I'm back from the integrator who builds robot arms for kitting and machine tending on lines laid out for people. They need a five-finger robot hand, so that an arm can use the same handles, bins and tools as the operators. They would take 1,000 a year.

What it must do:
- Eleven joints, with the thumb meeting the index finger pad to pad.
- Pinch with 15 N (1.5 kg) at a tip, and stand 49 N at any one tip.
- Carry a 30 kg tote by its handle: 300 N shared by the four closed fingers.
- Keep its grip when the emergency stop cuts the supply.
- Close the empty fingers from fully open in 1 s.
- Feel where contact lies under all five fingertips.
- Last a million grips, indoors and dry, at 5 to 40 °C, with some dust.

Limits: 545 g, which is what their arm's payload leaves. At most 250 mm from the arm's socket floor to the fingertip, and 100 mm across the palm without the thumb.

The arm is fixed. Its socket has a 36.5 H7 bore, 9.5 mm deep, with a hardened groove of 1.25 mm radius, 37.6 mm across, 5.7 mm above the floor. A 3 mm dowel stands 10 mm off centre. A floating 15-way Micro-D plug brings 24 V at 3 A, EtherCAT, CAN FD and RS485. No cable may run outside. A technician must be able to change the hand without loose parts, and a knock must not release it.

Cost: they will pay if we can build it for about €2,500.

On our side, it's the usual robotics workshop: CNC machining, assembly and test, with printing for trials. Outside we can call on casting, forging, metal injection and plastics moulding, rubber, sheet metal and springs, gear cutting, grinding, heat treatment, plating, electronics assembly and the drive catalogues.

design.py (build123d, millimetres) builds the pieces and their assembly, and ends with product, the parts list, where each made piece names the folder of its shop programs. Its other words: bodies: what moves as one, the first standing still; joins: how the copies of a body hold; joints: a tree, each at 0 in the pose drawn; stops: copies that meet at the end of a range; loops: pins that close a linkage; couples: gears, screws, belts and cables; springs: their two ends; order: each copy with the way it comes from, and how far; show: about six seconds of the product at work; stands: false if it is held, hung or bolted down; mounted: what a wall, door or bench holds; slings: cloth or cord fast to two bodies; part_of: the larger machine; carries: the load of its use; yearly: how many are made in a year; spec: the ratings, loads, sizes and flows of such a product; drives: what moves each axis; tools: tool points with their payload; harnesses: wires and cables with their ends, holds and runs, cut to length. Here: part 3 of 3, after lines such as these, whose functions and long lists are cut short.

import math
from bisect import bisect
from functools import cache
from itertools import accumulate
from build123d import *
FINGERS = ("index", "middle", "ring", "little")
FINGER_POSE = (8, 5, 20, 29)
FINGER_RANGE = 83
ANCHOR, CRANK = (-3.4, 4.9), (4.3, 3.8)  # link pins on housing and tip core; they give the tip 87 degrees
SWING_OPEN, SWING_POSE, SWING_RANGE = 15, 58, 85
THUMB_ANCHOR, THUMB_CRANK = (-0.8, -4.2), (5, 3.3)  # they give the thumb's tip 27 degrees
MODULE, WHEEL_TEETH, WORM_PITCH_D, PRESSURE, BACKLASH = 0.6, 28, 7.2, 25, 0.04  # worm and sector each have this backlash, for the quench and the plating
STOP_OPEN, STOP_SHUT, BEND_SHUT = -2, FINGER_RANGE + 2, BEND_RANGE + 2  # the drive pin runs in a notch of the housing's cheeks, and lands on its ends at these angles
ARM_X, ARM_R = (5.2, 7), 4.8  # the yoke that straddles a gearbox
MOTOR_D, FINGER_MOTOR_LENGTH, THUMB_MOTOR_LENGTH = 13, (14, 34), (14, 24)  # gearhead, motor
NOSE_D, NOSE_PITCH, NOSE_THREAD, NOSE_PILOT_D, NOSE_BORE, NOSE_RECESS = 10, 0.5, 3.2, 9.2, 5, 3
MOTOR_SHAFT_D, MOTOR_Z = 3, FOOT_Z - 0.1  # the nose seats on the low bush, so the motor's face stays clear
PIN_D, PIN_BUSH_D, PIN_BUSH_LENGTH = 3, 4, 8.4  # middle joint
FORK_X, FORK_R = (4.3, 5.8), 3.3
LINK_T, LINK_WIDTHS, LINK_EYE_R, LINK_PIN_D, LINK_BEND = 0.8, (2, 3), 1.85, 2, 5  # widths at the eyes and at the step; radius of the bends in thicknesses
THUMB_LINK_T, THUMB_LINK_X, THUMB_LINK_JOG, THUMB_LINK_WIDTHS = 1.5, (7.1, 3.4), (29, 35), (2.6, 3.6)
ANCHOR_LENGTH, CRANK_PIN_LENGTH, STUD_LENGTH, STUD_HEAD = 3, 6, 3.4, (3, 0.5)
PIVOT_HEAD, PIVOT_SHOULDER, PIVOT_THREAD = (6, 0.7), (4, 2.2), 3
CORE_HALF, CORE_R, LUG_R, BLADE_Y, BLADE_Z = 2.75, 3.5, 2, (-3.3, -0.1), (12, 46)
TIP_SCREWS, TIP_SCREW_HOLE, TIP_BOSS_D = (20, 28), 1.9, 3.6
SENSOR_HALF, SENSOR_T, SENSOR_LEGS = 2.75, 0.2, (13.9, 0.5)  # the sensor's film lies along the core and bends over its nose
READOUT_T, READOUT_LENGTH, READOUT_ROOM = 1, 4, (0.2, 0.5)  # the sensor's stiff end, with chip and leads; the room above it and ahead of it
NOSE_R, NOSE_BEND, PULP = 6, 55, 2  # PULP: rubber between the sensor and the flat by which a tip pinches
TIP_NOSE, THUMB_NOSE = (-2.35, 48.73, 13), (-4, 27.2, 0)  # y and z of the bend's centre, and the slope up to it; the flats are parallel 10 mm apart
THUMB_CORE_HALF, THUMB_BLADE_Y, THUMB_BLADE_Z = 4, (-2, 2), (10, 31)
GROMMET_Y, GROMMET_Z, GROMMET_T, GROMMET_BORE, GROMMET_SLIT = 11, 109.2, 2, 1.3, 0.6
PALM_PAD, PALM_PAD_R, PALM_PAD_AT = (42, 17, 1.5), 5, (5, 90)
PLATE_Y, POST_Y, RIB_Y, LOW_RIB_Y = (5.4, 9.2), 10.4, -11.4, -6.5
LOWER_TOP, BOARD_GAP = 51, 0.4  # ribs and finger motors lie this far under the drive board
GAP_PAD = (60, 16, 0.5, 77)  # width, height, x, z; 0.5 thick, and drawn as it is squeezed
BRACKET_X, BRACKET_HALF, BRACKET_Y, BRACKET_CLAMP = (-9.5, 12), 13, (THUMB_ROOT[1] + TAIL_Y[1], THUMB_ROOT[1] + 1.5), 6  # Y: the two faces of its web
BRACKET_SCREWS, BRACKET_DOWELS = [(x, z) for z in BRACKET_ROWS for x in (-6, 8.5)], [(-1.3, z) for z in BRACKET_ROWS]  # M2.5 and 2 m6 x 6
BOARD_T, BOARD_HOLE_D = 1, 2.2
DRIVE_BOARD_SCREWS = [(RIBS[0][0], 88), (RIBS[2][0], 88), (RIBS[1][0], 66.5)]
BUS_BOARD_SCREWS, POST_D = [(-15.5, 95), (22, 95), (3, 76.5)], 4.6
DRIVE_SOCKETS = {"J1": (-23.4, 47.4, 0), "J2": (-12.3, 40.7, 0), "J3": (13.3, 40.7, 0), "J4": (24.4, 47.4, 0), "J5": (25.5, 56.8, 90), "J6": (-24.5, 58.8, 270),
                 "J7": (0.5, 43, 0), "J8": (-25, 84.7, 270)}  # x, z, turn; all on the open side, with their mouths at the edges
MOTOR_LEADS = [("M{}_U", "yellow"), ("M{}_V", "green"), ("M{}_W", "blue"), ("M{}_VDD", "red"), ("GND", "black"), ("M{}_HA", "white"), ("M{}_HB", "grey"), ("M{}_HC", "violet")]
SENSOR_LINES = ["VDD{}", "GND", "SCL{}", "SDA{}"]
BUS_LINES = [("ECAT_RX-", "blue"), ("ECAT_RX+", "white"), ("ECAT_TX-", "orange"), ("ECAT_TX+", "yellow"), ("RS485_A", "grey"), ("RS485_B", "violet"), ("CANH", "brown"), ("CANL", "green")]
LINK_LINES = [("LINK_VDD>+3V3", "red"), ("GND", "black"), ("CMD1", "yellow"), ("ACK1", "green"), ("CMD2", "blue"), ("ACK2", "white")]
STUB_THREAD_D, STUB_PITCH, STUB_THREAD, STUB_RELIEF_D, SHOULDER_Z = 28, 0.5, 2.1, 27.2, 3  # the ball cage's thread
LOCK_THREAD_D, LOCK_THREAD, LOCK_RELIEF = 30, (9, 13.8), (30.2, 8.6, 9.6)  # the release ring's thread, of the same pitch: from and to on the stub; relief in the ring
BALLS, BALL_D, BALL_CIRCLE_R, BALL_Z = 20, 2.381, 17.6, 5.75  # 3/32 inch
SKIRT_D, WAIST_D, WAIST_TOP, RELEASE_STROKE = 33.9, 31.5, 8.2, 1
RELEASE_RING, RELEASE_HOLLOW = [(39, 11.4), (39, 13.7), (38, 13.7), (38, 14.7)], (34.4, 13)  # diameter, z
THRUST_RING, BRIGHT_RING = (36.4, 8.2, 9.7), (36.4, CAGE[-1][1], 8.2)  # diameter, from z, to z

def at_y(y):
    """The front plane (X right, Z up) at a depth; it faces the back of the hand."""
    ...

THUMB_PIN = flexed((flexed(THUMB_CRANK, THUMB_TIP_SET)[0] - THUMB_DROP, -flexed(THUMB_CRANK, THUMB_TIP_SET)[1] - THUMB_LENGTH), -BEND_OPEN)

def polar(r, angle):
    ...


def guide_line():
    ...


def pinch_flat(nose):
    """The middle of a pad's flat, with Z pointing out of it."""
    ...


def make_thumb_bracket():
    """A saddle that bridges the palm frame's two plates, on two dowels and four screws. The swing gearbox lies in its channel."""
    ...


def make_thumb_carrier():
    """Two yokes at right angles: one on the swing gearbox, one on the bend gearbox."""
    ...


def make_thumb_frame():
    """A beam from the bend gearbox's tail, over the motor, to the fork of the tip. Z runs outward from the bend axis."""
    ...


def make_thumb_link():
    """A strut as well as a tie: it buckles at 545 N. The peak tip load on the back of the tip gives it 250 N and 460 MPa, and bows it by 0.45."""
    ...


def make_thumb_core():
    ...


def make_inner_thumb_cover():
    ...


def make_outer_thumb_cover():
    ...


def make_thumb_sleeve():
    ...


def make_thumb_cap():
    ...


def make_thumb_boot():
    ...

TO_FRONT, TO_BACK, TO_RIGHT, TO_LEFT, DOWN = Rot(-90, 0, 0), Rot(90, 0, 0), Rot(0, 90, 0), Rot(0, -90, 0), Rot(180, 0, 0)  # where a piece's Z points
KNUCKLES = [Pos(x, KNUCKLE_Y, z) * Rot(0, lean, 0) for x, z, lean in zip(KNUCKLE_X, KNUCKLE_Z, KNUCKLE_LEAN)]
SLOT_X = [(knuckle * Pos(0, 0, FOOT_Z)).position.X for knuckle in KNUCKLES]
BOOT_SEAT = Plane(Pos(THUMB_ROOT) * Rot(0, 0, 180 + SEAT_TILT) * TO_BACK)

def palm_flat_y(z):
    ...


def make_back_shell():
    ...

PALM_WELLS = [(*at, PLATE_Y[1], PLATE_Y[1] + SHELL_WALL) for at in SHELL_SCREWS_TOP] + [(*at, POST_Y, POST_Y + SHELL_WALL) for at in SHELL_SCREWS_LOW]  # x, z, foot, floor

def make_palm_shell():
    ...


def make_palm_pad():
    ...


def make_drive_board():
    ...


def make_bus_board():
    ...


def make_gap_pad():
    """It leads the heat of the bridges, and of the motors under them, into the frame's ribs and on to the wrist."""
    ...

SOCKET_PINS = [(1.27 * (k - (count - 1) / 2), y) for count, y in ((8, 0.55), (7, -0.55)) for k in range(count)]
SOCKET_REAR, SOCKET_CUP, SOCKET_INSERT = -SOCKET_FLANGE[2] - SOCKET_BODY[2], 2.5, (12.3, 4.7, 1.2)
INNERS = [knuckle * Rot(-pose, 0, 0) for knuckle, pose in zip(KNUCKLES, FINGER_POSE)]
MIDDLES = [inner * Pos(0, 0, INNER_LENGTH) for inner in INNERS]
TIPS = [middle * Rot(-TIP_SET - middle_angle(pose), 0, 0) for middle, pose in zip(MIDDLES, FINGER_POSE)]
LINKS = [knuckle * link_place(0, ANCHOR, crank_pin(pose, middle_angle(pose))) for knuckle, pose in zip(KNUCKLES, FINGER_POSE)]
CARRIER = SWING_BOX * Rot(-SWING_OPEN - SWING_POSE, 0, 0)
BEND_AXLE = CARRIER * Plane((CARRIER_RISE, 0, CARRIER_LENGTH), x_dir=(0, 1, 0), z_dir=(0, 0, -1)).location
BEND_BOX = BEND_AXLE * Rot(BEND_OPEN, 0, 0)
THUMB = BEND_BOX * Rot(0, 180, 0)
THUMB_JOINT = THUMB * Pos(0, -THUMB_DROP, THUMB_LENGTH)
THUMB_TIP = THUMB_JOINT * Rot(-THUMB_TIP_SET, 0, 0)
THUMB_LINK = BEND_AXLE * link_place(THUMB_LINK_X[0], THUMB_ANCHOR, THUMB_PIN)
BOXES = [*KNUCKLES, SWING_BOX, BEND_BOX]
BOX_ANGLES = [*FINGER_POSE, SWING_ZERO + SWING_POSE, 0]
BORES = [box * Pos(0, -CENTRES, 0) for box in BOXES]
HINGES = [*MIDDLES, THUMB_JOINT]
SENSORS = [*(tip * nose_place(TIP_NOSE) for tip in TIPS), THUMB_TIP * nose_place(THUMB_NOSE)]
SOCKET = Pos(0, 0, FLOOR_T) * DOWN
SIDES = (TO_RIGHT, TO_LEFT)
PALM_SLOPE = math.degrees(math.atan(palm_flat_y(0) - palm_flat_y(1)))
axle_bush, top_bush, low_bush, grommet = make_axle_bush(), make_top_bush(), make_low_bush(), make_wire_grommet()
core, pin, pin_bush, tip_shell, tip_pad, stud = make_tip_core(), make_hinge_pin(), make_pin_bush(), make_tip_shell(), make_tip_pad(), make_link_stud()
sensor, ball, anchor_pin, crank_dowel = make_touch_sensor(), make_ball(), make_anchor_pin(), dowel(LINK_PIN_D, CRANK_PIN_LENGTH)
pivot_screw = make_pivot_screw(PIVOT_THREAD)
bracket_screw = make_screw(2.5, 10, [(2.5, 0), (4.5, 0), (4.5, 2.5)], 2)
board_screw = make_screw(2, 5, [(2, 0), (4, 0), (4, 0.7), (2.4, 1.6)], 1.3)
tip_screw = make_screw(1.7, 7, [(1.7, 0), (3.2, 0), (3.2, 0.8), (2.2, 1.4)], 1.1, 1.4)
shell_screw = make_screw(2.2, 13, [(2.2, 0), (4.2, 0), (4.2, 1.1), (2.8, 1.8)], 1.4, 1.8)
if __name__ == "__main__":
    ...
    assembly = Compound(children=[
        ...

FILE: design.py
        *[tip * Pos(0, BLADE_Y[1], z) * TO_FRONT * tip_screw for tip in TIPS for z in TIP_SCREWS],  # Tip screw
        *[place * sensor for place in SENSORS],  # Touch sensor
        *[place * TO_RIGHT * pin for place in HINGES],  # Hinge pin
        *[place * TO_RIGHT * Pos(0, 0, -PIN_BUSH_LENGTH / 2) * pin_bush for place in HINGES],  # Pin bush
        *[place * side * Pos(0, 0, FORK_X[1]) * pivot_screw for place in HINGES for side in SIDES],  # Pivot screw
        *[place * side * Pos(0, 0, ARM_X[1]) * pivot_screw for place in INNERS for side in SIDES],  # Pivot screw
        *[Pos(x, 0, GROMMET_Z) * grommet for x in SLOT_X],  # Wire grommet
        Location() * make_thumb_bracket(),  # Thumb bracket-1
        *[Pos(x, POST_Y + CRANK_PIN_LENGTH / 2, z) * TO_BACK * crank_dowel for x, z in BRACKET_DOWELS],  # Bracket dowel
        *[Pos(x, POST_Y + BRACKET_CLAMP, z) * TO_FRONT * bracket_screw for x, z in BRACKET_SCREWS],  # Bracket screw
        CARRIER * make_thumb_carrier(),  # Thumb carrier-1
        THUMB * make_thumb_frame(),  # Thumb frame-1
        THUMB_LINK * make_thumb_link(),  # Thumb link-1
        *[BEND_AXLE * Pos(x + THUMB_LINK_T + 0.1, *at) * TO_RIGHT * stud for x, at in zip(THUMB_LINK_X, (THUMB_ANCHOR, THUMB_PIN))],  # Link stud
        THUMB * Rot(0, 0, 90) * make_inner_thumb_cover(),  # Inner thumb cover-1
        THUMB * Rot(0, 0, 90) * make_outer_thumb_cover(),  # Outer thumb cover-1
        THUMB_TIP * make_thumb_core(),  # Thumb core-1
        THUMB_TIP * make_thumb_sleeve(),  # Thumb sleeve-1
        THUMB_TIP * make_thumb_cap(),  # Thumb cap-1
        BOOT_SEAT.location * make_thumb_boot(),  # Thumb boot-1
        at_y(RIB_Y + BOARD_GAP).location * Pos(*GAP_PAD[2:]) * make_gap_pad(),  # Gap pad-1
        at_y(RIB_Y).location * make_drive_board(),  # Drive board-1
        at_y(POST_Y).location * Rot(0, 180, 0) * make_bus_board(),  # Bus board-1
        *[Pos(x, RIB_Y - BOARD_T, z) * TO_BACK * board_screw for x, z in DRIVE_BOARD_SCREWS],  # Board screw
        *[Pos(x, POST_Y + BOARD_T, z) * TO_FRONT * board_screw for x, z in BUS_BOARD_SCREWS],  # Board screw
        Location() * make_back_shell(),  # Back shell-1
        Location() * make_palm_shell(),  # Palm shell-1
        *[Pos(x, floor, z) * TO_FRONT * shell_screw for x, z, _, floor in PALM_WELLS],  # Shell screw
        Pos(PALM_PAD_AT[0], palm_flat_y(PALM_PAD_AT[1]), PALM_PAD_AT[1]) * Rot(PALM_SLOPE, 0, 0) * TO_FRONT * make_palm_pad(),  # Palm pad-1
    ])


# ================================================================ product
def made(name, material, finish, **more):
    return {name: {"folder": name.lower().replace(" ", "_"), "material": material, "finish": finish, **more}}

def thread(male, d, pitch, z0, z1):
    return {"male": male, "d": d, "pitch": pitch, "from": [0, 0, z0], "to": [0, 0, z1]}


ALLOY, SILVER, BLACK, GREY, RUBBER = "aluminium 7075-T6", "#c9cbd2 paint", "#303134 anodised aluminium", "#46474b anodised aluminium", "black rubber"
FINGER_MOTOR = "brushless coreless planetary gear motor 13 mm, 24 V 22 W, 50:1, 0.3 N m at 530 rpm, 620 rpm unloaded, Hall sensors"
THUMB_MOTOR = "brushless coreless planetary gear motor 13 mm, 24 V 10 W, 100:1, 0.25 N m at 280 rpm, 330 rpm unloaded, Hall sensors"
WRIST_SOCKET = "Micro-D socket MIL-DTL-83513/02, 15 solder cups, 3 A a contact"
STEEL = {"material": "steel", "finish": "steel"}
PIECES = {
    **made("Wrist flange", "aluminium 6061-T6", "#1c1c1e anodised aluminium", threads=[thread(True, STUB_THREAD_D, STUB_PITCH, 0, STUB_THREAD), thread(True, LOCK_THREAD_D, STUB_PITCH, *LOCK_THREAD)]),
    **made("Release ring", "case-hardening steel 16MnCr5", "blackened steel", threads=[thread(False, LOCK_THREAD_D, STUB_PITCH, LOCK_RELIEF[2], RELEASE_HOLLOW[1])]),
    **made("Thrust ring", "aluminium 6061-T6", BLACK),
    **made("Bright ring", "stainless steel 303", "stainless steel"),
    **made("Ball cage", ALLOY, GREY, threads=[thread(False, STUB_THREAD_D, STUB_PITCH, 0, SHOULDER_Z)]),
    **made("Palm frame", ALLOY, BLACK),
    **made("Knuckle housing", ALLOY, BLACK),
    **made("Bend housing", ALLOY, BLACK),
    **made("Axle bush", "phosphor bronze", "bronze"),
    **made("Top bush", "phosphor bronze", "bronze"),
    **made("Low bush", "phosphor bronze", "bronze"),
    **made("Worm", "stainless steel 420", "steel"),
    **made("Worm sector", "case-hardening steel 16MnCr5", "nickel"),
    **made("Gear guard", "stainless spring steel 301", "blackened steel"),
    **made("Axle", "stainless steel 420", "steel"),
    **made("Anchor pin", "stainless steel 420", "steel"),
    **made("Finger frame", ALLOY, BLACK),
    **made("Finger cover", "PC-ABS", SILVER),
    **made("Finger pad", "rubber NBR", RUBBER),
    **made("Right link", "stainless spring steel 301", "blackened steel"),
    **made("Left link", "stainless spring steel 301", "blackened steel"),
    **made("Lead guide", "stainless steel 304", "stainless steel"),
    **made("Tip core", ALLOY, BLACK),
    **made("Tip shell", "PC-ABS", SILVER),
    **made("Tip pad", "rubber NBR", RUBBER),
    **made("Hinge pin", "stainless steel 420", "steel"),
    **made("Pin bush", "phosphor bronze", "bronze"),
    **made("Thumb bracket", ALLOY, BLACK),
    **made("Thumb carrier", ALLOY, BLACK),
    **made("Thumb frame", ALLOY, BLACK),
    **made("Thumb link", "stainless spring steel 301", "blackened steel"),
    **made("Link stud", "stainless steel 420", "steel"),
    **made("Inner thumb cover", "PC-ABS", SILVER),
    **made("Outer thumb cover", "PC-ABS", SILVER),
    **made("Thumb core", ALLOY, BLACK),
    **made("Thumb sleeve", "PC-ABS", SILVER),
    **made("Thumb cap", "rubber NBR", RUBBER),
    **made("Thumb boot", "rubber NBR", RUBBER),
    **made("Drive board", "FR4", "green"),
    **made("Bus board", "FR4", "green"),
    **made("Back shell", "PC-ABS", SILVER),
    **made("Palm shell", "PC-ABS", "black plastic"),
    **made("Palm pad", "rubber NBR", RUBBER),
    **made("Wire grommet", "rubber NBR", RUBBER),
    "Finger motor": {"bought": FINGER_MOTOR, "material": "steel", "finish": "stainless steel", "grams": 31, "threads": [thread(True, NOSE_D, NOSE_PITCH, 0, NOSE_THREAD)]},
    "Finger motor shaft": {"bought": FINGER_MOTOR, "material": "steel", "finish": "steel", "grams": 0.5},
    "Thumb motor": {"bought": THUMB_MOTOR, "material": "steel", "finish": "stainless steel", "grams": 24, "threads": [thread(True, NOSE_D, NOSE_PITCH, 0, NOSE_THREAD)]},
    "Thumb motor shaft": {"bought": THUMB_MOTOR, "material": "steel", "finish": "steel", "grams": 0.5},
    "Touch sensor": {"bought": "flexible tactile array sensor 5.5 x 20, film 0.2 thick, least bend radius 5, stiff readout end 4 long and 1 thick, 100 points, 3.3 V, I2C, with leads", "material": "polyimide", "finish": "#b8741a plastic", "grams": 0.4},
    "Socket shell": {"bought": WRIST_SOCKET, "material": "aluminium, nickel plated", "finish": "nickel", "grams": 1.4},
    "Socket insert": {"bought": WRIST_SOCKET, "material": "pa66", "finish": "black plastic", "grams": 0.9},
    "Wave spring": {"bought": "wave spring washer 34.1 x 36.3 x 0.2, four waves, free height 2.2", "material": "spring steel", "finish": "blackened steel", "grams": 0.25},
    "Ball": {"bought": f"BALL {BALL_D}"},
    "Worm shim": {"bought": "shim ring DIN 988 3 x 6 x 0.3, chosen to suit", "material": "spring steel", "finish": "steel", "grams": 0.05},
    "Gap pad": {"bought": "thermal gap pad 60 x 16 x 0.5, 3 W/m K, insulating, adhesive on one side", "material": "silicone", "finish": "grey rubber", "grams": 1.4},
    "Crank pin": {"bought": "hardened dowel pin 2 m6 x 6, steel, ISO 8734", **STEEL, "grams": 0.15},
    "Drive pin": {"bought": "hardened dowel pin 2.5 m6 x 14, steel, ISO 8734", **STEEL, "grams": 0.53},
    "Pivot screw": {"bought": "thin-head shoulder screw M2 x 3, shoulder 4 x 2.2, head 6", "material": "steel", "finish": "blackened steel", "grams": 0.4, "threads": [thread(True, 2, 0.4, 0, -PIVOT_THREAD)]},
    "Knuckle screw": {"bought": "ISO10642 M2x6"},
    "Bracket screw": {"bought": "ISO4762 M2.5x10"},
    "Bracket dowel": {"bought": "ISO2338 2x6"},
    "Socket screw": {"bought": "ISO4762 M2x6"},
    "Foot screw": {"bought": "ISO4762 M3x10"},
    "Board screw": {"bought": "ISO7045 M2x5"},
    "Tip screw": {"bought": "TAPPING 1.7x7"},
    "Shell screw": {"bought": "TAPPING 2.2x13"},
}

DRIVEN = [*FINGERS, "thumb swing", "thumb bend"]


def at(place, x=0, y=0, z=0):
    return [round(v, 4) for v in (place * Pos(x, y, z)).position]


def way(place, x=0, y=0, z=0):
    return [round(v, 6) for v in ((place * Pos(x, y, z)).position - place.position).normalized()]


def pair(name, k):
    return [f"{name}-{2 * k - 1}", f"{name}-{2 * k}"]


def each(k, *names):
    return [f"{name}-{k}" for name in names]


def put(copies, direction, travel=20):
    return {"put": [copies] if isinstance(copies, str) else copies, "from": direction, "travel": travel}


def from_both_sides(name, k, place):
    return [put(copy, way(place, x=side)) for copy, side in zip(pair(name, k), (1, -1))]


def axles(k):
    return each(k, "Axle", "Drive pin")


def press_axles(k):
    return [put(copy, way(BOXES[k - 1], x=1)) for copy in axles(k)]


def gearbox_steps(k):
    box, below = BOXES[k - 1], way(BOXES[k - 1], z=-1)
    return [{"put": [HOUSINGS[k - 1]]}, *from_both_sides("Axle bush", k, box), *[put(copy, below, 45) for copy in each(k, "Top bush", "Worm shim", "Worm", "Low bush")], put(MOTORS[k - 1], below, 30)]


def hinge(name, on, moves, place, axis, **more):
    return {"name": name, "type": "hinge", "on": on, "moves": moves, "at": at(place), "axis": way(place, *axis), **more}


HOUSINGS = [f"Knuckle housing-{k}" for k in range(1, 6)] + ["Bend housing-1"]
MOTORS = [each(k, "Finger motor", "Finger motor shaft") for k in (1, 2, 3, 4)] + [each(k, "Thumb motor", "Thumb motor shaft") for k in (1, 2)]
FLEX = (-1, 0, 0)
# Bushes and pins, the pressed ones too, are set with retaining compound. Screws in metal, motor noses and the ball cage take thread locker.
# Knuckle screws are of class 10.9, bracket and foot screws of 12.9.
bodies, joins, joints, loops, couples, order = {"palm": ["Palm frame-1"]}, [], [], [], [], []

for k, (name, pose, inner, middle, tip, link) in enumerate(zip(FINGERS, FINGER_POSE, INNERS, MIDDLES, TIPS, LINKS), 1):
    bodies[f"{name} inner"] = each(k, "Finger frame", "Finger cover", "Finger pad", "Lead guide", "Worm sector", "Hinge pin") + axles(k) + pair("Pivot screw", k) + pair("Pivot screw", k + 5)
    bodies[f"{name} tip"] = each(k, "Tip core", "Pin bush", "Crank pin", "Tip shell", "Tip pad", "Touch sensor") + pair("Tip screw", k)
    joints += [hinge(name, "palm", f"{name} inner", inner, FLEX, range=[STOP_OPEN - pose, STOP_SHUT - pose]),
               hinge(f"{name} tip", f"{name} inner", f"{name} tip", middle, FLEX)]
    for piece, x in (("Right link", LINK_T / 2), ("Left link", -LINK_T / 2)):
        bodies[body := f"{name} {piece.lower()}"] = each(k, piece)
        joints.append(hinge(body, "palm", body, link, FLEX))
        loops.append({"between": [body, f"{name} tip"], "at": at(tip, x, *CRANK), "axis": way(tip, *FLEX)})
    joins += [[copy, f"Finger frame-{k}", "press"] for copy in axles(k)] + [[copy, f"Knuckle housing-{k}", "press"] for copy in pair("Anchor pin", k)]
    joins += [[*each(k, a, b), how] for a, b, how in [("Pin bush", "Tip core", "glue"), ("Crank pin", "Tip core", "glue"), ("Gear guard", "Knuckle housing", "glue"), ("Lead guide", "Finger frame", "glue"),
                                                      ("Touch sensor", "Tip core", "glue"), ("Tip pad", "Tip shell", "glue"), ("Finger pad", "Finger frame", "glue"), ("Wire grommet", "Knuckle housing", "glue")]]
    order += [{"group": f"{name} core", "steps": [{"put": each(k, "Tip core")}, put(each(k, "Pin bush"), way(tip, x=1)), put(each(k, "Tip shell"), way(tip, y=-1)),
                                                  put(pair("Tip screw", k), way(tip, y=1)), put(each(k, "Touch sensor"), way(tip, y=1))]},
              {"group": name, "steps": [
                  *gearbox_steps(k), *[put(copy, way(link, y=1)) for copy in each(k, "Right link", "Left link")], *from_both_sides("Anchor pin", k, link), put(each(k, "Worm sector"), [0, 1, 0]),
                  put(each(k, "Gear guard"), way(KNUCKLES[k - 1], y=-2, z=1)), put(each(k, "Finger frame"), way(inner, z=1), 55), *press_axles(k),
                  {"put": each(k, "Lead guide"), "path": [Vector(way(inner, y=-1, z=2)) * 4, Vector(way(inner, y=-2, z=1)) * 20]}, put(f"@{name} core", way(tip, y=-1, z=1)),
                  put(each(k, "Hinge pin"), way(tip, x=1)), put(each(k, "Crank pin"), way(tip, x=1)), put(each(k, "Finger cover"), way(inner, y=-1), 25),
                  *from_both_sides("Pivot screw", k, inner), *from_both_sides("Pivot screw", k + 5, inner)]}]

bodies["thumb carrier"] = ["Thumb carrier-1", "Worm sector-5", "Worm sector-6", "Link stud-1", *axles(5), *axles(6)]
bodies["thumb"] = [*each(1, "Thumb frame", "Inner thumb cover", "Outer thumb cover", "Thumb boot", "Bend housing"), *each(6, "Top bush", "Worm shim", "Low bush"),
                   "Thumb motor-2", "Hinge pin-5", *pair("Axle bush", 6), *pair("Knuckle screw", 5), *pair("Pivot screw", 5)]
bodies["thumb tip"] = [*each(1, "Thumb core", "Thumb sleeve", "Thumb cap"), *each(5, "Pin bush", "Touch sensor"), "Link stud-2"]
bodies["thumb link"] = ["Thumb link-1"]
joints += [hinge("thumb swing", "palm", "thumb carrier", CARRIER, FLEX, range=[STOP_OPEN - BOX_ANGLES[4], STOP_SHUT - BOX_ANGLES[4]]),
           hinge("thumb bend", "thumb carrier", "thumb", THUMB, FLEX, range=[STOP_OPEN, BEND_SHUT]),
           hinge("thumb tip", "thumb", "thumb tip", THUMB_JOINT, FLEX),
           hinge("thumb link", "thumb carrier", "thumb link", THUMB_LINK, (1, 0, 0))]
loops.append({"between": ["thumb link", "thumb tip"], "at": at(BEND_AXLE, THUMB_LINK_X[1], *THUMB_PIN), "axis": way(THUMB, *FLEX)})
joins += [[copy, "Thumb carrier-1", "press"] for copy in ["Link stud-1", *axles(5), *axles(6)]]
joins += [["Link stud-2", "Thumb core-1", "press"], ["Pin bush-5", "Thumb core-1", "glue"], ["Touch sensor-5", "Thumb core-1", "glue"], ["Thumb sleeve-1", "Thumb core-1", "glue"],
          ["Thumb cap-1", "Thumb core-1", "glue"], ["Palm pad-1", "Palm shell-1", "glue"], ["Gap pad-1", "Palm frame-1", "glue"]]
joins += [["Thumb boot-1", copy, "snap"] for copy in each(1, "Palm shell", "Inner thumb cover", "Outer thumb cover")]
joins += [[copy, "Palm frame-1", "press"] for copy in pair("Bracket dowel", 1)]

RELEASE_TURN = 360 * RELEASE_STROKE / STUB_PITCH
bodies["release ring"] = ["Release ring-1"]
joins += [[copy, "Ball cage-1", "press"] for copy in each(1, "Bright ring", "Thrust ring")]
joints.append({"name": "wrist release", "type": "screw", "on": "palm", "moves": "release ring", "at": [0, 0, RELEASE_RING[0][1]], "axis": [0, 0, -1], "pitch": STUB_PITCH, "range": [0, RELEASE_TURN],
               "holds_by": ["Wave spring-1", "Release ring-1"]})

for k, (name, bore) in enumerate(zip(DRIVEN, BORES), 1):
    bodies[f"{name} worm"] = each(k, "Worm") + MOTORS[k - 1][1:]
    joints.append(hinge(f"{name} worm", "thumb" if name == "thumb bend" else "palm", f"{name} worm", bore, (0, 0, 1)))
    couples.append({"follows": f"{name} worm", "drive": name, "ratio": -WHEEL_TEETH, "between": each(k, "Worm", "Worm sector")})
    joins += [[copy, HOUSINGS[k - 1], "glue"] for copy in pair("Axle bush", k) + each(k, "Top bush")] + [[copy, f"Worm sector-{k}", "press"] for copy in axles(k)]

# Each axis is zeroed on its open stop at a quarter of the rated current, the fingers before the thumb; in use it keeps to its working range, short of both stops.
stops = [{"joint": joint["name"], "at": end, "between": [f"Drive pin-{k}", HOUSINGS[k - 1]]} for k, name in enumerate(DRIVEN, 1) for joint in joints if joint["name"] == name for end in joint["range"]]
stops += [{"joint": "wrist release", "at": end, "between": ["Release ring-1", copy]} for end, copy in ((0, "Ball-1"), (RELEASE_TURN, "Ball cage-1"))]

UP, BELOW, FRONT, BACK = [0, 0, 1], [0, 0, -1], [0, 1, 0], [0, -1, 0]
ALONG_THUMB = Vector(way(THUMB, z=1))
order += [
    {"group": "bend gearbox", "steps": [*gearbox_steps(6), put("Worm sector-6", way(BEND_BOX, y=1)), put("Thumb frame-1", way(THUMB, y=1)), put(pair("Knuckle screw", 5), way(THUMB, y=1))]},
    {"group": "thumb core", "steps": [{"put": ["Thumb core-1"]}, put("Pin bush-5", way(THUMB, x=1)), put("Touch sensor-5", way(THUMB_TIP, y=1))]},
    {"group": "thumb", "steps": [
        *gearbox_steps(5), put("Worm sector-5", FRONT), put("Thumb carrier-1", way(CARRIER, z=1)), *press_axles(5),
        put("Thumb bracket-1", FRONT), put(pair("Knuckle screw", 6), FRONT), put("@bend gearbox", way(CARRIER, z=1)), *press_axles(6),
        put("@thumb core", way(THUMB, z=1)), put("Hinge pin-5", way(THUMB, x=1)), put("Thumb link-1", way(BEND_BOX, x=1)), put(pair("Link stud", 1), way(BEND_BOX, x=1))]},
    # The balls are set round the race in grease, and the cage is pressed over them into its two rings. Ring and cage then screw on as one.
    {"group": "cage", "steps": [{"put": ["Release ring-1"]}, *[put(copy, BELOW) for copy in each(1, "Wave spring", "Thrust ring", "Bright ring")],
                                *[put(f"Ball-{k + 1}", [*polar(1, 360 * k / BALLS), 0], 5) for k in range(BALLS)], put("Ball cage-1", BELOW)]},
    {"put": ["Wrist flange-1"]}, put("@cage", BELOW),
    put(each(1, "Socket shell", "Socket insert"), UP, 30), put(pair("Socket screw", 1), UP),
    put("Palm frame-1", UP), put(pair("Foot screw", 1) + pair("Foot screw", 2), UP, 12),
    *[put(f"@{name}", way(knuckle, z=1), 60) for name, knuckle in zip(FINGERS, KNUCKLES)], put([f"Knuckle screw-{k}" for k in range(1, 9)], FRONT), put(pair("Wire grommet", 1) + pair("Wire grommet", 2), FRONT, 8),
    put(pair("Bracket dowel", 1), FRONT), put("@thumb", FRONT, 30), put(pair("Bracket screw", 1) + pair("Bracket screw", 2), FRONT),
    put("Gap pad-1", BACK), put("Drive board-1", BACK), put([f"Board screw-{k}" for k in (1, 2, 3)], BACK),
    put("Bus board-1", FRONT, 8), put([f"Board screw-{k}" for k in (4, 5, 6)], FRONT),
    *[put(f"Finger pad-{k}", way(inner, y=1), 8) for k, inner in enumerate(INNERS, 1)], *[put(f"Tip pad-{k}", way(tip, y=1), 8) for k, tip in enumerate(TIPS, 1)],
    put("Inner thumb cover-1", way(THUMB, x=-1)), put("Outer thumb cover-1", way(THUMB, x=1)), *from_both_sides("Pivot screw", 5, THUMB),
    put("Thumb sleeve-1", way(THUMB_TIP, z=1), 30), put("Thumb cap-1", way(THUMB_TIP, z=1)),
    put("Back shell-1", BACK, 30),
    {"put": ["Palm shell-1"], "path": [[0, 8, 0], ALONG_THUMB * 7, [-2, 0, -3.5], ALONG_THUMB * 113]}, put(pair("Shell screw", 1) + pair("Shell screw", 2), FRONT, 30), put("Palm pad-1", FRONT, 5),
    {"put": ["Thumb boot-1"], "path": [ALONG_THUMB * 28, Vector(way(THUMB, y=1, z=3)) * 22, ALONG_THUMB * 65]},
]

# Rails: 24 V from the arm through the wrist's socket, with a soft start. A finger that lifts its rated load at full speed takes 1.1 A; the controllers share out the fuse's 3 A.
#   The worms hold a grip: 0.3 s after an axis stands, its current is cut, and the hand takes 0.07 A.
#   The controllers keep the mean loss to 6 W (the palm then rises 18 K), and cut back at 70 C on the drive board's thermistors or 100 C in a winding, read by its resistance.
#   The arm's stop button cuts the 24 V: the motors are run down at their rated current into the brake chopper, and the controllers store the six angles.
#   3.3 V, 0.4 A, from the drive board's converter, for both boards and, each through a resettable fuse, the Hall sensors and the touch sensors.
# Finger motors (0.9 A a phase, which is 1.1 A in the shunt, limited to 1.65 A) and their Hall sensors: bridges U1 to U4 and sockets J1 to J4 of the drive board.
# Thumb motors (0.45 A a phase, 0.55 A in the shunt, limited to 0.85 A): swing on U5 and J5; bend on U6 and J6, which takes the thumb's touch sensor too.
# Fingers' touch sensors: J1 to J4 of the bus board. Their leads pass outside the middle joint and inside the knuckle, so one joint gives what the other takes.
#   They are threaded through tip shell and lead guide bare, and get their contacts and plug afterwards.
# EtherCAT, CAN FD and RS485: from the wrist's socket to J5 of the bus board. The boards talk through J8 and J6.
FINE, THIN, BOARDS_IN = "AWG32 flex", "AWG30 PTFE", "Board screw-6"


def drive_socket(ref):
    return {"board": "Drive board-1", "ref": ref, "after": BOARDS_IN, "keyed": f"label D-{ref}"}


def bus_socket(ref):
    return {"board": "Bus board-1", "ref": ref, "after": BOARDS_IN, "keyed": f"label B-{ref}"}


def motor_leads(k, y=0):
    rear = BORES[k - 1] * Pos(0, y, MOTOR_Z - sum(FINGER_MOTOR_LENGTH if k < 5 else THUMB_MOTOR_LENGTH))
    return {"on": MOTORS[k - 1][0], "by": "lead", "at": at(rear), "out": way(rear, z=-1), "pins": {str(n + 1): at(rear, *polar(1, 45 * n)) for n in range(8)}}


def motor_wires(k, size, amps):
    return [[net.format(k), f"motor.{n}", f"plug.{n}", f"{size} {colour}", amps if n < 4 else 0.02] for n, (net, colour) in enumerate(MOTOR_LEADS, 1)]


def sensor_leads(k):
    corner = SENSORS[k - 1] * Pos(SENSOR_HALF - 0.3, NOSE_R + READOUT_T * (0.3 if k < 5 else 0.9), -SENSOR_LEGS[0]) * Rot(0, -25, 0)
    return {"on": f"Touch sensor-{k}", "by": "lead", "at": at(corner), "out": way(corner, z=-1), "pins": {str(n + 1): at(corner, *polar(0.46, 45 + 90 * n)) for n in range(4)}}


def sensor_wires(port, first=1):
    return [[net.format(port), f"sensor.{n + 1}", f"plug.{first + n}", f"{FINE} black", 0.03] for n, net in enumerate(SENSOR_LINES)]


def tied(to, place, spot, along):
    return {"tie": to, "at": at(place, *spot), "along": way(place, *along)}


def harness(name, ends, runs, wires, after=BOARDS_IN, **holds):
    return {"name": name, "after": after, "ends": ends, "holds": holds, "runs": runs, "wires": wires}


def round_edge(ref):
    """A lead's turn round the drive board's edge, into its socket on the open side."""
    x, z, turn = DRIVE_SOCKETS[ref]
    return [at(Pos(x, 0, z) * Rot(0, -turn, 0), 0, y, -reach) for y, reach in ((-7.2, 5), (-10.6, 8.6))]


harnesses = []
for k, (name, knuckle, inner, tip, lead, run, tail) in enumerate(zip(FINGERS, KNUCKLES, INNERS, TIPS, (32, 41, 41, 30), (85, 88, 89, 80), (14, 10, 10, 14)), 1):
    through = [at(tip, 3.3, -4.2, 14), at(tip, 0.5, -4.6, 6), at(tip, 0, -4.4, 0), *[at(inner, *(guide_line() @ (n / 8))) for n in range(9)], at(inner, 0, 4.3, 2), at(knuckle, 0, 4.3, -5)]
    harnesses += [harness(f"{name} motor", {"motor": motor_leads(k), "plug": drive_socket(f"J{k}")}, [["motor", lead, *round_edge(f"J{k}"), "plug"]], motor_wires(k, THIN, 0.9)),
                  harness(f"{name} touch", {"sensor": sensor_leads(k), "plug": {**bus_socket(f"J{k}"), "fitted_in_place": True}},
                          [["sensor", 9, "core"], {"via": ["core", run, *through, "edge"], "cover": "twisted"}, ["edge", tail, "plug"]], sensor_wires(k),
                          core={"by": "glue", "on": f"Tip core-{k}", "at": at(tip, 3.7, -1.2, sum(TIP_SCREWS) / 2), "along": way(tip, 0, -0.2, -1)},  # potted: the tip has no room for a tie
                          edge={"by": f"Wire grommet-{k}", "at": [SLOT_X[k - 1], GROMMET_Y, GROMMET_Z + GROMMET_T / 2], "along": BELOW})]
cups = {str(n): at(SOCKET, *pin, SOCKET_REAR - SOCKET_CUP) for n, pin in enumerate(SOCKET_PINS, 1)}
harnesses += [
    harness("swing motor", {"motor": motor_leads(5), "plug": drive_socket("J5")}, [["motor", 29, [36.3, 5, 57], [36, -4, 55.5], [34, -10.6, 56], "plug"]], motor_wires(5, FINE, 0.45)),
    harness("thumb", {"motor": motor_leads(6, -2), "sensor": sensor_leads(5), "plug": drive_socket("J6")},
            [["motor", 24, at(THUMB, 2.5, -12, 56.3), at(THUMB, 5.2, -7.3, 53.6), at(THUMB, 5, -4.3, 49), "beam"],
             ["sensor", 34, at(THUMB_TIP, 5.3, 2.5, 7), at(THUMB_TIP, 5.3, 4.3, 0), at(THUMB, 5, -1.2, 54), "beam"],
             ["beam", 25.5, at(THUMB, 7.8, -3, 31), "tail", 32, at(THUMB, 9, -3.5, 2), "carrier", 36, at(CARRIER, -8, -6, 3), at(CARRIER, -13, -2, 0), "plate"],
             {"via": ["plate", 35, [-28, -0.5, 47], [-34, -2, 52], [-35, -9, 58], "plug"], "cover": "braid"}],
            motor_wires(6, FINE, 0.45) + sensor_wires(5, 9),
            beam={"at": at(THUMB, 4.2, -2.8, 42), "along": way(THUMB, z=-1)}, tail=tied("Bend housing-1", THUMB, (7.7, -3.3, 18), (0, 0, -1)),
            carrier=tied("Thumb carrier-1", CARRIER, (-4, -8.5, 9.6), (-0.4, 0, -1)), plate=tied("Palm frame-1", Location(), (-22.3, 3.4, 45.5), (0, -1, 0))),
    harness("wrist", {"socket": {"on": "Socket insert-1", "by": "solder", "at": at(SOCKET, z=SOCKET_REAR - SOCKET_CUP), "out": UP, "pins": cups}, "power": drive_socket("J7"), "bus": bus_socket("J5")},
            [["socket", 33, [0, -4.5, 26], [0.5, -9.5, 30.5], "power"], {"via": ["socket", 74, [0, 0, 26], [1.5, 7, 33], [9, 14, 37], [19, 16.5, 50], [21, 16.6, 59], "bus"], "cover": "twisted"}],
            [[net, f"socket.{n}", f"power.{n}", f"AWG26 PTFE {colour}", 0.75] for n, (net, colour) in enumerate([("VIN", "red")] * 2 + [("GND", "black")] * 2, 1)]
            + [[net, f"socket.{n + 4}", f"bus.{n}", f"{THIN} {colour}", 0.05] for n, (net, colour) in enumerate(BUS_LINES, 1)], after="Socket insert-1"),
    harness("board link", {"drive": drive_socket("J8"), "bus": bus_socket("J6")}, [["drive", 38, [-37.8, -5, 84.7], [-36, 7, 84.6], "bus"]],
            [[net, f"drive.{n}", f"bus.{n}", f"{FINE} {colour}", 0.3 if n < 3 else 0.01] for n, (net, colour) in enumerate(LINK_LINES, 1)]),
]

HOOK_LOAD, TIP_LOAD = 300, 49  # newtons on the four fingers together, and at peak on one tip
OPEN = {name: -pose for name, pose in zip(FINGERS, FINGER_POSE)}
CLOSED = {name: FINGER_RANGE + angle for name, angle in OPEN.items()}
PINCH = {"index": OPEN["index"] + 46.9, "thumb swing": 67.3 - SWING_POSE, "thumb bend": 40.5}  # the two pads' flats meet
product = {
    "name": "Five-finger robot hand",
    "yearly": 1000,
    "pieces": PIECES, "bodies": bodies, "joins": joins, "joints": joints, "stops": stops, "loops": loops, "couples": couples, "order": order, "harnesses": harnesses,
    "springs": [{"copy": "Wave spring-1", "from": ["palm", [0, 0, THRUST_RING[2]]], "to": ["release ring", [0, 0, RELEASE_RING[0][1]]]}],
    # The boot, of 40 Shore A, unbuttons at both ends, so four screws open the palm. Its folds give what the swing draws out; the full bend stretches its underside by a fifth, with about 6 N.
    "slings": [["Thumb boot-1", "palm", "thumb"]],
    # Gearhead x 28 x 27%, which counts mesh, thrust faces, bushes and link pins at a friction of 0.1 (MoS2 grease): 0.3 N m in the fingers, 0.25 in the thumb.
    # The current limit sets the peak; at rest the worms hold the 6.2 N m of the peak tip load.
    "drives": [{"joint": name, "by": motor, "rated": rated, "peak": peak, "speed": speed} for name, motor, (rated, peak, speed) in zip(DRIVEN, MOTORS, [(2.2, 3.3, 132)] * 4 + [(1.85, 2.8, 70)] * 2)],
    "tools": [{"on": pad, "at": at(flat), "payload_kg": 1.5} for pad, flat in [*((f"Tip pad-{k}", tip * pinch_flat(TIP_NOSE)) for k, tip in enumerate(TIPS, 1)), ("Thumb cap-1", THUMB_TIP * pinch_flat(THUMB_NOSE))]],
    "show": [{"move": {**OPEN, "thumb swing": -45}, "seconds": 1},
             {"move": PINCH, "seconds": 1.4},
             {"move": {**OPEN, "thumb swing": -20, "thumb bend": 0}, "seconds": 0.8},
             {"move": {**CLOSED, "index": 58}, "seconds": 0.8},  # a fist; the index finger stops short of the thumb's boot
             {"move": {"thumb swing": 10, "thumb bend": 30}, "seconds": 1},
             {"move": {name: 0 for name in DRIVEN}, "seconds": 1.2}],
    "stands": False, "mounted": ["Wrist flange-1", "Ball cage-1"], "part_of": "robot arm",
    "carries": [{"on": [f"Finger frame-{k}"], "newtons": HOOK_LOAD / 4, "way": way(inner, y=-1)} for k, inner in enumerate(INNERS, 1)],
    "spec": {"grams": 545, "volts": 24, "loads": [{"on": f"Tip core-{k}", "newtons": TIP_LOAD, "way": way(tip, y=-1), "at": at(tip, 0, BLADE_Y[1], 42)} for k, tip in enumerate(TIPS, 1)]
             + [{"on": "Thumb core-1", "newtons": TIP_LOAD, "way": way(THUMB_TIP, y=-1), "at": at(THUMB_TIP, 0, THUMB_BLADE_Y[1], 22)}]},
}
